Builders of hatches, plough blades and sliding beds need a clevis mounting bracket that joins a heavy electric linear actuator to a frame and lets it swing as the linkage moves. One bracket goes at each end of the actuator.

The actuator's eye is 28.6 mm wide with a 12 mm bore. For the first 80 mm from the pivot, the actuator is no wider than the eye and reaches at most 18 mm either side of the pivot axis. Frames have two M12 fixing positions 40 mm apart, in line with the swing. They end close behind the pivot, so its axis must lie near the bracket's rear edge.

Fitters change actuators in the field, working from one side with one hand tool. The eye must stay free however firmly the bracket is fitted. Fitters stock their own mounting fasteners, but want one set in the pack as a pattern.

The maker is a small metalworking shop with three-axis machines. Outside tooling may cost €3,000 in total.

| Item | Target or limit |
|---|---|
| Yearly volume | 3,000 brackets |
| Actuator's rated static load, square to the frame, push or pull | 35.6 kN without breaking |
| Actuator's working force, also along the frame | 8.9 kN |
| Swing | 180°, from flat one way to flat the other |
| Duty | about 20 slow strokes a day |
| Size along pivot × length × height | 80 × 75 × 75 mm |
| Pivot axis to rear edge | 15 mm at most |
| Mass of pack | 0.5 kg at most |
| Pattern fastening set | suits a 4 mm plate |
| Environment | outdoors, rain and mud, −20 to +55 °C |
| Works cost of pack | €15 at most |

# The design

**What the loads ask for**

The 35.6 kN static load sets the strength. Each ear takes 17.8 kN, and the frame fastenings must carry the whole pull. The 8.9 kN working load is smaller, but along the frame it tries to slide and tip the bracket. The 0.5 kg limit stops me from answering all this with plain bulk.

**Where the pivot stands**

A pivot midway between the fixings would share a pull equally. It would lie 20 mm in front of the rear fixing, so more than 20 mm from the rear edge, and the limit is 15. I therefore put it 12 mm from the edge. With the holes centred on the base, the rear hole falls directly under the pivot and its screw takes nearly all of a straight pull. I accept that.

The height comes from the actuator lying flat. A mounting screw's head is 12 mm high on an 18 mm floor, so its top is at 30. The actuator reaches 18 mm below its axis, which makes 48 the lowest possible pivot. I choose 52, leaving 4 mm. The channel is open at front and back, so the actuator can lie down either way.

**One solid fork, in aluminium**

A U bent from steel plate looks cheap, but the pull bends its floor between the ears and the rear screw's head. With S355 steel (345 MPa at this thickness) and only the rear half of the base counted, the floor must be about 17 mm thick. That floor alone weighs 63 × 64 × 17 mm × 7.85 g/cm³ = 540 g, or about 500 g after its two holes, before any ears.

In 6061-T6 the floor is 18 mm. The ear loads act about 18 mm from the centre and the head's reaction about 5 mm, so the moment is 17.8 kN × 13 mm = 231 N·m. The rear half of the base, less the 13 mm hole, has a modulus of 19 × 18² / 6 = 1,026 mm³. That gives 226 MPa against a yield of 240. A 12 mm floor would reach 507 MPa by the same sum.

Square ears would be simple, but they would add 149 g and take the pack to about 0.57 kg. Instead, each ear has a round top of 12 mm radius and a 40 mm concave sweep down to the front. This keeps the metal under the pivot and leaves a long foot against tipping.

**A pivot that tightens without pinching the eye**

A plain pin with a clip at each end needs access to both sides. A through bolt and nut can draw the ears onto the eye. I use a bought socket shoulder screw, ISO 7379, 12 × 45 with an M10 thread. It is fitted and removed from one side with a 6 mm key.

The end of its shoulder lands on the floor of a recess 6.8 mm deep in the far ear. A gap of 0.5 mm stays under the head, so only the thread is preloaded. The ears are 29 mm apart and leave the eye 0.4 mm of side play.

The screw's length settles the 17.5 mm ears:

- Near ear: the counterbore is 8.8 mm deep, the screw's grinding relief takes a little more, and 7.2 mm of shoulder bears.
- Far ear: 6.5 mm of shoulder bears. Behind the recess come 3 mm of neck and 7.7 mm of engaged thread.

Mean bearing pressure in the far ear is 17,800 / (12 × 6.5) = 228 MPa. A 40 mm shoulder would bear only 1.5 mm there, at 989 MPa. A 50 mm shoulder would leave 2.7 mm of thread, under two turns. A pull also shears the near ear above its bore. On the usual 40° lines the metal is 6.8 mm deep, so over the length that bears that is 17,800 / (2 × 6.8 × 7.2) = 182 MPa, against about 138. The ear's top must grow: a 15 mm radius, the most the rear-edge limit allows, gives 125. It isn't in the model yet.

The shoulder bends as well. With the load spread across the eye, the moment is 17.8 kN × 10.95 mm = 195 N·m, or about 1,160 MPa in class 12.9 steel that yields at 1,100. The eye's bore fixes the diameter, so the shoulder may take a slight set at the static load. This stays open: the buyer must say whether a set is allowed, or else give the eye a larger bore. A proof test follows.

The counterbore sinks the head 0.3 mm. With the head on the ear's side instead, a 45 mm shoulder would not reach the far ear. The counterbore leaves a 2 mm wall above the head, thinner at the broken edges.

The eye turns slowly on a greased shoulder, at 8,900 / (12 × 28.6) = 26 MPa. For 20 strokes a day I leave out bushes and save their cost.

**Holding on to the frame**

Two 13 mm holes take M12 screws. At 75 N·m each clamps with about 31 kN. At a friction of 0.15 the pair holds 9.4 kN along the frame, against 8.9 kN. Tipping gives 8.9 kN × 52 mm, resisted by a screw 52 mm from the far edge, so about 8.9 kN of pull.

The pattern set is a bought ISO 4762 M12 × 35 cap screw and a DIN 985 lock nut with a nylon ring. The screw stands 17 mm out of the base. Through a 4 mm plate it fills the 12 mm nut and shows 1 mm.

**Making 3,000 a year inside the tooling budget**

Milling the outline from 64 mm square bar needs no tooling, but it turns an extra 272 g of metal per body into chips and adds contouring time. The outline is constant along the pivot, so one extrusion die can form the sweep and the round tops. I choose extruded bar to serve the cost limit. It asks for a solid section with rounded corners, here 0.6 mm.

The bar is sawn to length and milled in three set-ups. The channel is a straight cut, open at both ends. The counterbore, both 12 H7 bores and the M10 thread are all cut from the near side in one clamping, which keeps them in line. The body is then tumbled and left bare, so no coating changes the fits.

**Order of assembly**

At the works, the pivot screw goes through the near ear and is run home, and the pattern set is packed beside the body. On site, the fitter first removes the pivot, because it blocks the rear hole. The mounting screws go in from the channel. The eye goes between the ears, then the greased pivot screw with medium thread locker, tightened to 12 N·m.

**Check against the brief**

| Target | Verdict |
|---|---|
| 35.6 kN static | Open: bearing at 228 MPa and floor at 226 stay under 240, but the near ear's shear at 182 passes 138 and the pivot's 1,160 passes its 1,100 yield; to be tested once both are settled |
| 8.9 kN working load | To be tested: the 9.4 kN of friction grip along the frame has only 5% to spare, and mud or a loose screw can use that up; the screws then bear on the sides of their holes, so it needs more clamping force or a stop on the frame |
| 180° swing | Met, 4 mm over the mounting screws' heads, or 1.5 mm once washers are under them |
| Duty | Bore wear to be tested; fatigue at 8.9 kN, a quarter of the static stresses, still to be worked out |
| Size | Met: 69.3 × 64 × 64 mm, over the pivot's tip |
| Pivot to rear edge | Met: 12 mm |
| Mass | Met: body 300 g (111 cm³), pivot screw 62 g and pattern set about 60 g make about 0.42 kg; 0.45 kg declared |
| 4 mm plate | Met for grip: the nylon ring is filled, up to a 5 mm plate; less than two threads pass it |
| One side, one tool | Met for the pivot |
| Free eye | Met: the shoulder seats before the head |
| Environment | To be tested; the blackened pivot relies on grease against rust, and protection where bare aluminium meets steel has yet to be chosen |
| €15 works cost | Not costed; the extruded bar, stock fasteners and lack of bushes serve it |
| €3,000 tooling | Not costed; one extrusion die is the only shaped tool |

**Weak spots**

- At the full static load the pivot may take a slight set. An eye much narrower than the gap bends the pivot sooner.
- A 35.6 kN pull exceeds the rear screw's 31 kN clamp, so the joint opens a little. A class 8.8 screw holds: 35,600 / 84.3 = 422 MPa, against a yield of 640.
- Clamping puts about 295 MPa under each mounting head, and the full pull about 340 under the rear one, so the aluminium may bed in and the screws need rechecking. Hardened washers 2.5 mm thick must go under the heads, with M12 × 40 screws to suit; the model has neither.
- The pivot's thread engages for only 0.77 of its diameter. I trade thread for shoulder seat, since the thread only retains the screw.
- The screw's tip stands 5.3 mm out of the far side.
- At 4 mm of plate, less than two threads pass the nylon ring. Thicker frames need a longer screw.

design.py (build123d, millimetres) builds the pieces and their assembly, and ends with product, the parts list, where each made piece names the folder of its shop programs. Its other words: bodies: what moves as one, the first standing still; joints: a tree, each at 0 in the pose drawn; stops: copies that meet at the end of a range; order: each copy with the way it comes from, and how far; show: about six seconds of the product at work; stands: false if it is held, hung or bolted down; mounted: what a wall, door or bench holds; comes_out: pulls right out; beside: lies by the product; carries: the load of its use; yearly: how many are made in a year; spec: the ratings, loads, sizes and flows of such a product; lead: screwed in along its way.

FILE: design.py
"""Clevis mounting bracket for a linear actuator, with the screw and nut that are packed with it."""
from math import atan, cos, degrees, radians, sqrt

from build123d import *


# Pivot screw: a stock socket shoulder screw, ISO 7379, class 12.9, blackened, its shoulder then ground
PIN_D = 12
PIN_PLAY = 0.04  # the shoulder is ground to f9
PIN_L, PIN_EDGE = 45, 0.3  # it bears 7.2 long in the near ear and 6.5 in the far one
PIN_HEAD_D, PIN_HEAD_H, PIN_HEAD_EDGE = 18, 8, 0.8
PIN_KEY, PIN_SOCKET = 6, 4.9
# Its M10 only retains it: five turns hold in the far ear, and the tip stands 5.3 out of that side
THREAD_D, THREAD_PITCH, THREAD_L, THREAD_TIP = 10, 1.5, 16, 0.9
NECK_D, NECK_L = 7.9, 3  # between shoulder and thread
RELIEF_D, RELIEF_L = 11.3, 2  # grinding relief under the head

# Body: x along the pivot, y from the front to the back, z up from the underside
WIDTH, LENGTH = 64, 64
GAP = 29  # between the ears, for an actuator's eye with a 12 bore
FLOOR = 18
EAR_R = 12
PIVOT_Y, PIVOT_Z = LENGTH - EAR_R, 52
HEIGHT = PIVOT_Z + EAR_R
SWEEP_R = 40
SWEEP_DIP = 0.1  # the sweep ends this far below the channel floor, and leaves a band across the front
SECTION_R = 0.6  # corners of the extruded section
CORNER_R = 5
EDGE_BREAK = 0.5  # on the sides' outlines; the other edges are broken by tumbling and drawn sharp
HOLE_D, HOLE_PITCH, HOLE_CHAMFER = 13, 40, 0.4  # ISO 273 fine for M12; the chamfer clears the head's fillet
HOLES = [(0, (LENGTH + side * HOLE_PITCH) / 2) for side in (-1, 1)]
CBORE_D, CBORE_EDGE = 20, 0.3
HEAD_SUNK = 0.3  # a shoulder at its upper limit still leaves the head flush
HEAD_CLEAR = 0.5  # the shoulder seats before the head, so the ears are not drawn together
CBORE_DEPTH = HEAD_SUNK + PIN_HEAD_H + HEAD_CLEAR
BORE_LEAD = 1  # leads the shoulder into the near ear, and lies over its relief
SEAT_DEPTH = HEAD_SUNK + PIN_HEAD_H + PIN_L  # from the near side to the floor of the far ear's recess
SEAT_X = WIDTH / 2 - SEAT_DEPTH

# The sweep's centre, and the point where it runs into the ear's round top
PIVOT = Vector(PIVOT_Y, PIVOT_Z)
SWEEP_Z = FLOOR - SWEEP_DIP + SWEEP_R
SWEEP = Vector(PIVOT_Y - sqrt((SWEEP_R + EAR_R) ** 2 - (SWEEP_Z - PIVOT_Z) ** 2), SWEEP_Z)
BLEND = PIVOT + (SWEEP - PIVOT).normalized() * EAR_R
FRONT_H = SWEEP_Z - sqrt(SWEEP_R**2 - SWEEP.X**2)

# Mounting screw: ISO 4762 M12 x 35, class 8.8, with a knurled head. It stands 17 out of the base: for a tapped
# structure, or with the nut for a plate of up to 5; a thicker plate takes a screw 33 longer than it is thick.
BOLT_D, BOLT_PITCH, BOLT_L, BOLT_TIP = 12, 1.75, 35, 0.8
BOLT_HEAD_D, BOLT_HEAD_H, BOLT_HEAD_R = 18, 12, 1
BOLT_KEY, BOLT_SOCKET, SOCKET_LEAD = 10, 6, 0.1
KNURLS, KNURL_R, KNURL_DEPTH, KNURL_L = 60, 1, 0.1, 10

# Lock nut: M12 of the low type, DIN 985, with a nylon ring under a rolled and staked collar
NUT_AF, NUT_CORNERS_D, NUT_HEX_H, NUT_H = 18, 20.2, 8.8, 12
COLLAR_D, COLLAR_R, LIP_D, LIP_T = 17.5, 1.5, 12.8, 0.8
STAKES, STAKE_PUNCH = 6, 0.5
RING_BORE, RING_EDGE = 10.5, 0.3
RING_D = 15.5  # under the collar

BOLT_AT, BOLT_TURN = (77.5, 41.5), -5
NUT_AT, NUT_TURN = (60, 18.5), 5
BOLT_TILT = degrees(atan((BOLT_HEAD_D - BOLT_D) / 2 / (BOLT_L - BOLT_TIP)))

ON_BASE = (Align.CENTER, Align.CENTER, Align.MIN)
UNDER = (Align.CENTER, Align.CENTER, Align.MAX)


def body_section():
    """The extruded section, drawn as (y, z)."""
    with BuildSketch() as section:
        with BuildLine():
            Polyline((0, FRONT_H), (0, 0), (LENGTH, 0), (LENGTH, PIVOT_Z))
            RadiusArc((LENGTH, PIVOT_Z), BLEND, -EAR_R)
            RadiusArc(BLEND, (0, FRONT_H), SWEEP_R)
        make_face()
        fillet(section.vertices().filter_by_position(Axis.Y, 0, FLOOR), SECTION_R)
    return section.sketch


def make_body():
    section = body_section()
    with BuildPart() as body:
        with BuildSketch(Plane.YZ):
            add(section)
        extrude(amount=WIDTH / 2, both=True)
        sides = body.faces().filter_by(Axis.X)
        chamfer(sides.edges(), EDGE_BREAK)

        # Rounded front corners
        with BuildSketch() as plan:
            Rectangle(WIDTH, LENGTH, align=(Align.CENTER, Align.MIN))
            fillet(plan.vertices().group_by(Axis.Y)[0], CORNER_R)
        extrude(amount=HEIGHT, mode=Mode.INTERSECT)

        # Channel and base holes
        with BuildSketch(Plane.XY.offset(FLOOR)):
            Rectangle(GAP, LENGTH, align=(Align.CENTER, Align.MIN))
        extrude(amount=HEIGHT, mode=Mode.SUBTRACT)
        with Locations(Plane.XY.offset(FLOOR)), Locations(*HOLES):
            CounterSinkHole(HOLE_D / 2, HOLE_D / 2 + HOLE_CHAMFER, counter_sink_angle=90)

        # Pivot: counterbore, 12 H7 in line through the near ear and into the far one, then M10 through
        with Locations(Plane.YZ.offset(WIDTH / 2)), Locations(PIVOT):
            CounterSinkHole(CBORE_D / 2, CBORE_D / 2 + CBORE_EDGE, CBORE_DEPTH, counter_sink_angle=90)
            with Locations((0, 0, -CBORE_DEPTH)):
                CounterSinkHole(PIN_D / 2, PIN_D / 2 + BORE_LEAD, SEAT_DEPTH - CBORE_DEPTH, counter_sink_angle=90)
            Hole(THREAD_D / 2)
    return body.part


def make_pivot_screw():
    """The shoulder's end lies on z = 0, the thread points down."""
    with BuildPart() as screw:
        with Locations((0, 0, PIN_L)):
            Cylinder(PIN_HEAD_D / 2, PIN_HEAD_H, align=ON_BASE)
            Cylinder(RELIEF_D / 2, RELIEF_L, align=UNDER)
        chamfer(screw.edges().sort_by(Axis.Z)[-1], PIN_HEAD_EDGE)
        Cylinder((PIN_D - PIN_PLAY) / 2, PIN_L - RELIEF_L, align=ON_BASE)
        chamfer(screw.edges().sort_by(Axis.Z)[0], PIN_EDGE)
        Cylinder(NECK_D / 2, NECK_L, align=UNDER)
        with Locations((0, 0, -NECK_L)):
            Cylinder(THREAD_D / 2, THREAD_L - NECK_L, align=UNDER)
        chamfer(screw.edges().sort_by(Axis.Z)[0], THREAD_TIP)
        with BuildSketch(Plane.XY.offset(PIN_L + PIN_HEAD_H)):
            RegularPolygon(PIN_KEY / 2, 6, major_radius=False)
        extrude(amount=-PIN_SOCKET, mode=Mode.SUBTRACT)
    return screw.part


def make_mounting_screw():
    """The head bears on z = 0, the shank points down."""
    corner = BOLT_KEY / 2 / cos(radians(30))
    with BuildPart() as screw:
        Cylinder(BOLT_HEAD_D / 2, BOLT_HEAD_H, align=ON_BASE)
        with Locations((0, 0, -BOLT_L)):
            Cylinder(BOLT_D / 2, BOLT_L, align=ON_BASE)
        chamfer(screw.edges().sort_by(Axis.Z)[0], BOLT_TIP)
        fillet(screw.edges().sort_by(Axis.Z)[-1], BOLT_HEAD_R)
        with BuildSketch(Plane.XY.offset((BOLT_HEAD_H - BOLT_HEAD_R - KNURL_L) / 2)):
            with PolarLocations(BOLT_HEAD_D / 2 + KNURL_R - KNURL_DEPTH, KNURLS, start_angle=180 / KNURLS):
                Circle(KNURL_R)
        extrude(amount=KNURL_L, mode=Mode.SUBTRACT)

        # Socket, with a countersunk mouth and a coned floor
        with BuildSketch(Plane.XY.offset(BOLT_HEAD_H)):
            RegularPolygon(corner, 6)
        extrude(amount=-BOLT_SOCKET, mode=Mode.SUBTRACT)
        with Locations((0, 0, BOLT_HEAD_H)):
            Cone(0, corner + SOCKET_LEAD, corner / 2, align=UNDER, mode=Mode.SUBTRACT)
        with Locations((0, 0, BOLT_HEAD_H - BOLT_SOCKET)):
            Cone(0, BOLT_KEY / 2 - SOCKET_LEAD, BOLT_KEY / 8, align=UNDER, mode=Mode.SUBTRACT)
    return screw.part


def make_lock_nut():
    corner = NUT_CORNERS_D / 2
    bevel = (corner - COLLAR_D / 2) / 2
    with BuildPart() as nut:
        with BuildSketch(Plane.XZ) as half:
            with BuildLine():
                Polyline((BOLT_D / 2, 0), (COLLAR_D / 2, 0), (corner, bevel), (corner, NUT_HEX_H - bevel),
                         (COLLAR_D / 2, NUT_HEX_H), (COLLAR_D / 2, NUT_H), (LIP_D / 2, NUT_H),
                         (LIP_D / 2, NUT_H - LIP_T), (RING_D / 2, NUT_H - LIP_T), (RING_D / 2, NUT_HEX_H),
                         (BOLT_D / 2, NUT_HEX_H), close=True)
            make_face()
            lip, crown = half.vertices().group_by(Axis.Y)[-1].sort_by(Axis.X)
            fillet(crown, COLLAR_R)
            fillet(lip, LIP_T / 2)
        revolve(axis=Axis.Z)
        with BuildSketch():
            RegularPolygon(NUT_AF / 2, 6, major_radius=False)
        extrude(amount=NUT_H, mode=Mode.INTERSECT)
        with Locations((0, 0, NUT_H)), PolarLocations((LIP_D + COLLAR_D) / 4, STAKES):
            Box(COLLAR_D - LIP_D, STAKE_PUNCH, STAKE_PUNCH, rotation=(45, 0, 0), mode=Mode.SUBTRACT)
    return nut.part


def make_locking_ring():
    """In its place in the nut."""
    with BuildPart() as ring:
        with BuildSketch(Plane.XY.offset(NUT_HEX_H)):
            Circle(RING_D / 2)
            Circle(RING_BORE / 2, mode=Mode.SUBTRACT)
        extrude(amount=NUT_H - LIP_T - NUT_HEX_H)
        chamfer(ring.edges().group_by(Axis.Z)[-1].sort_by(SortBy.RADIUS)[0], RING_EDGE)
    return ring.part


if __name__ == "__main__":
    bolt_z = BOLT_HEAD_D / 2 * cos(radians(BOLT_TILT))
    bolt_place = Location((*BOLT_AT, bolt_z), (0, 0, BOLT_TURN)) * Rot(0, 90 - BOLT_TILT, 0)
    nut_place = Location((*NUT_AT, 0), (0, 0, NUT_TURN))
    assembly = Compound(children=[
        Location((0, 0, 0)) * make_body(),  # Body-1
        Location((SEAT_X, PIVOT_Y, PIVOT_Z), (0, 90, 15)) * make_pivot_screw(),  # Pivot screw-1
        bolt_place * make_mounting_screw(),  # Mounting screw-1
        nut_place * make_lock_nut(),  # Lock nut-1
        nut_place * make_locking_ring(),  # Locking ring-1
    ])

UNDONE = 360 * THREAD_L / THREAD_PITCH  # degrees, until the thread lets go
STATIC_N, WORKING_N = 35600, 8900  # the static rating, and the force of the strongest matching actuator
LOCK_NUT = "nylon-insert lock nut M12, DIN 985, 18 across flats, class 8, zinc plated"

product = {
    "name": "Clevis mounting bracket for a linear actuator",
    "yearly": 3000,
    "pieces": {
        "Body": {"folder": "body", "material": "aluminium 6061-T6", "finish": "aluminium",
                 "threads": [{"male": False, "d": THREAD_D, "pitch": THREAD_PITCH,
                              "from": [SEAT_X, PIVOT_Y, PIVOT_Z], "to": [-WIDTH / 2, PIVOT_Y, PIVOT_Z]}]},
        "Pivot screw": {"bought": f"shoulder screw {PIN_D} x {PIN_L}, M{THREAD_D}, ISO 7379, 12.9",
                        "material": "alloy steel 12.9", "finish": "blackened steel", "grams": 62,
                        "threads": [{"male": True, "d": THREAD_D, "pitch": THREAD_PITCH,
                                     "from": [0, 0, -NECK_L], "to": [0, 0, -THREAD_L]}]},
        "Mounting screw": {"bought": "ISO4762 M12x35", "finish": "zinc steel"},
        "Lock nut": {"bought": LOCK_NUT, "material": "steel", "finish": "zinc steel", "grams": 13,
                     "threads": [{"male": False, "d": BOLT_D, "pitch": BOLT_PITCH,
                                  "from": [0, 0, 0], "to": [0, 0, NUT_HEX_H]}]},
        "Locking ring": {"bought": LOCK_NUT, "material": "PA66", "finish": "grey plastic", "grams": 0.3},
    },
    "bodies": {"bracket": ["Body-1"], "pivot": ["Pivot screw-1"]},
    # Tightened to 12 N m with medium thread locker; once its thread lets go, the screw is pulled straight out
    "joints": [{"name": "pivot screw", "type": "screw", "on": "bracket", "moves": "pivot",
                "at": [SEAT_X, PIVOT_Y, PIVOT_Z], "axis": [1, 0, 0], "pitch": THREAD_PITCH,
                "range": [0, UNDONE], "comes_out": True}],
    "stops": [{"joint": "pivot screw", "at": 0, "between": ["Pivot screw-1", "Body-1"]}],
    "order": [
        {"put": ["Body-1"]},
        {"put": ["Pivot screw-1"], "path": [[THREAD_L, 0, 0], [WIDTH, 0, 0]],
         "lead": THREAD_PITCH, "at": [SEAT_X, PIVOT_Y, PIVOT_Z]},
        {"put": ["Mounting screw-1"], "from": [0, 0, 1], "travel": 30},
        {"put": ["Lock nut-1", "Locking ring-1"], "from": [0, 0, 1], "travel": 30},
    ],
    "show": [{"move": {"pivot screw": UNDONE}, "seconds": 3}, {"move": {"pivot screw": 0}, "seconds": 3}],
    "carries": [{"on": ["Pivot screw-1"], "newtons": WORKING_N}],
    "stands": False,
    "mounted": ["Body-1"],  # in use, by two M12 at 75 N m (31 kN each); the second screw and nut are the fitter's
    "beside": ["Mounting screw-1", "Lock nut-1", "Locking ring-1"],
    "spec": {
        "size": [SEAT_DEPTH + THREAD_L, LENGTH, HEIGHT],  # over the pivot's tip, without the screw and nut beside it
        "grams": 450,
        "mates": [["Body-1", f"holes {HOLE_PITCH}"], ["Pivot screw-1", f"clevis pin {PIN_D}"]],
        "loads": [{"on": "Pivot screw-1", "newtons": newtons, "way": way, "at": [0, PIVOT_Y, PIVOT_Z]}
                  for newtons, way in [(STATIC_N, [0, 0, -1]), (STATIC_N, [0, 0, 1]), (WORKING_N, [0, 1, 0])]],
    },
}
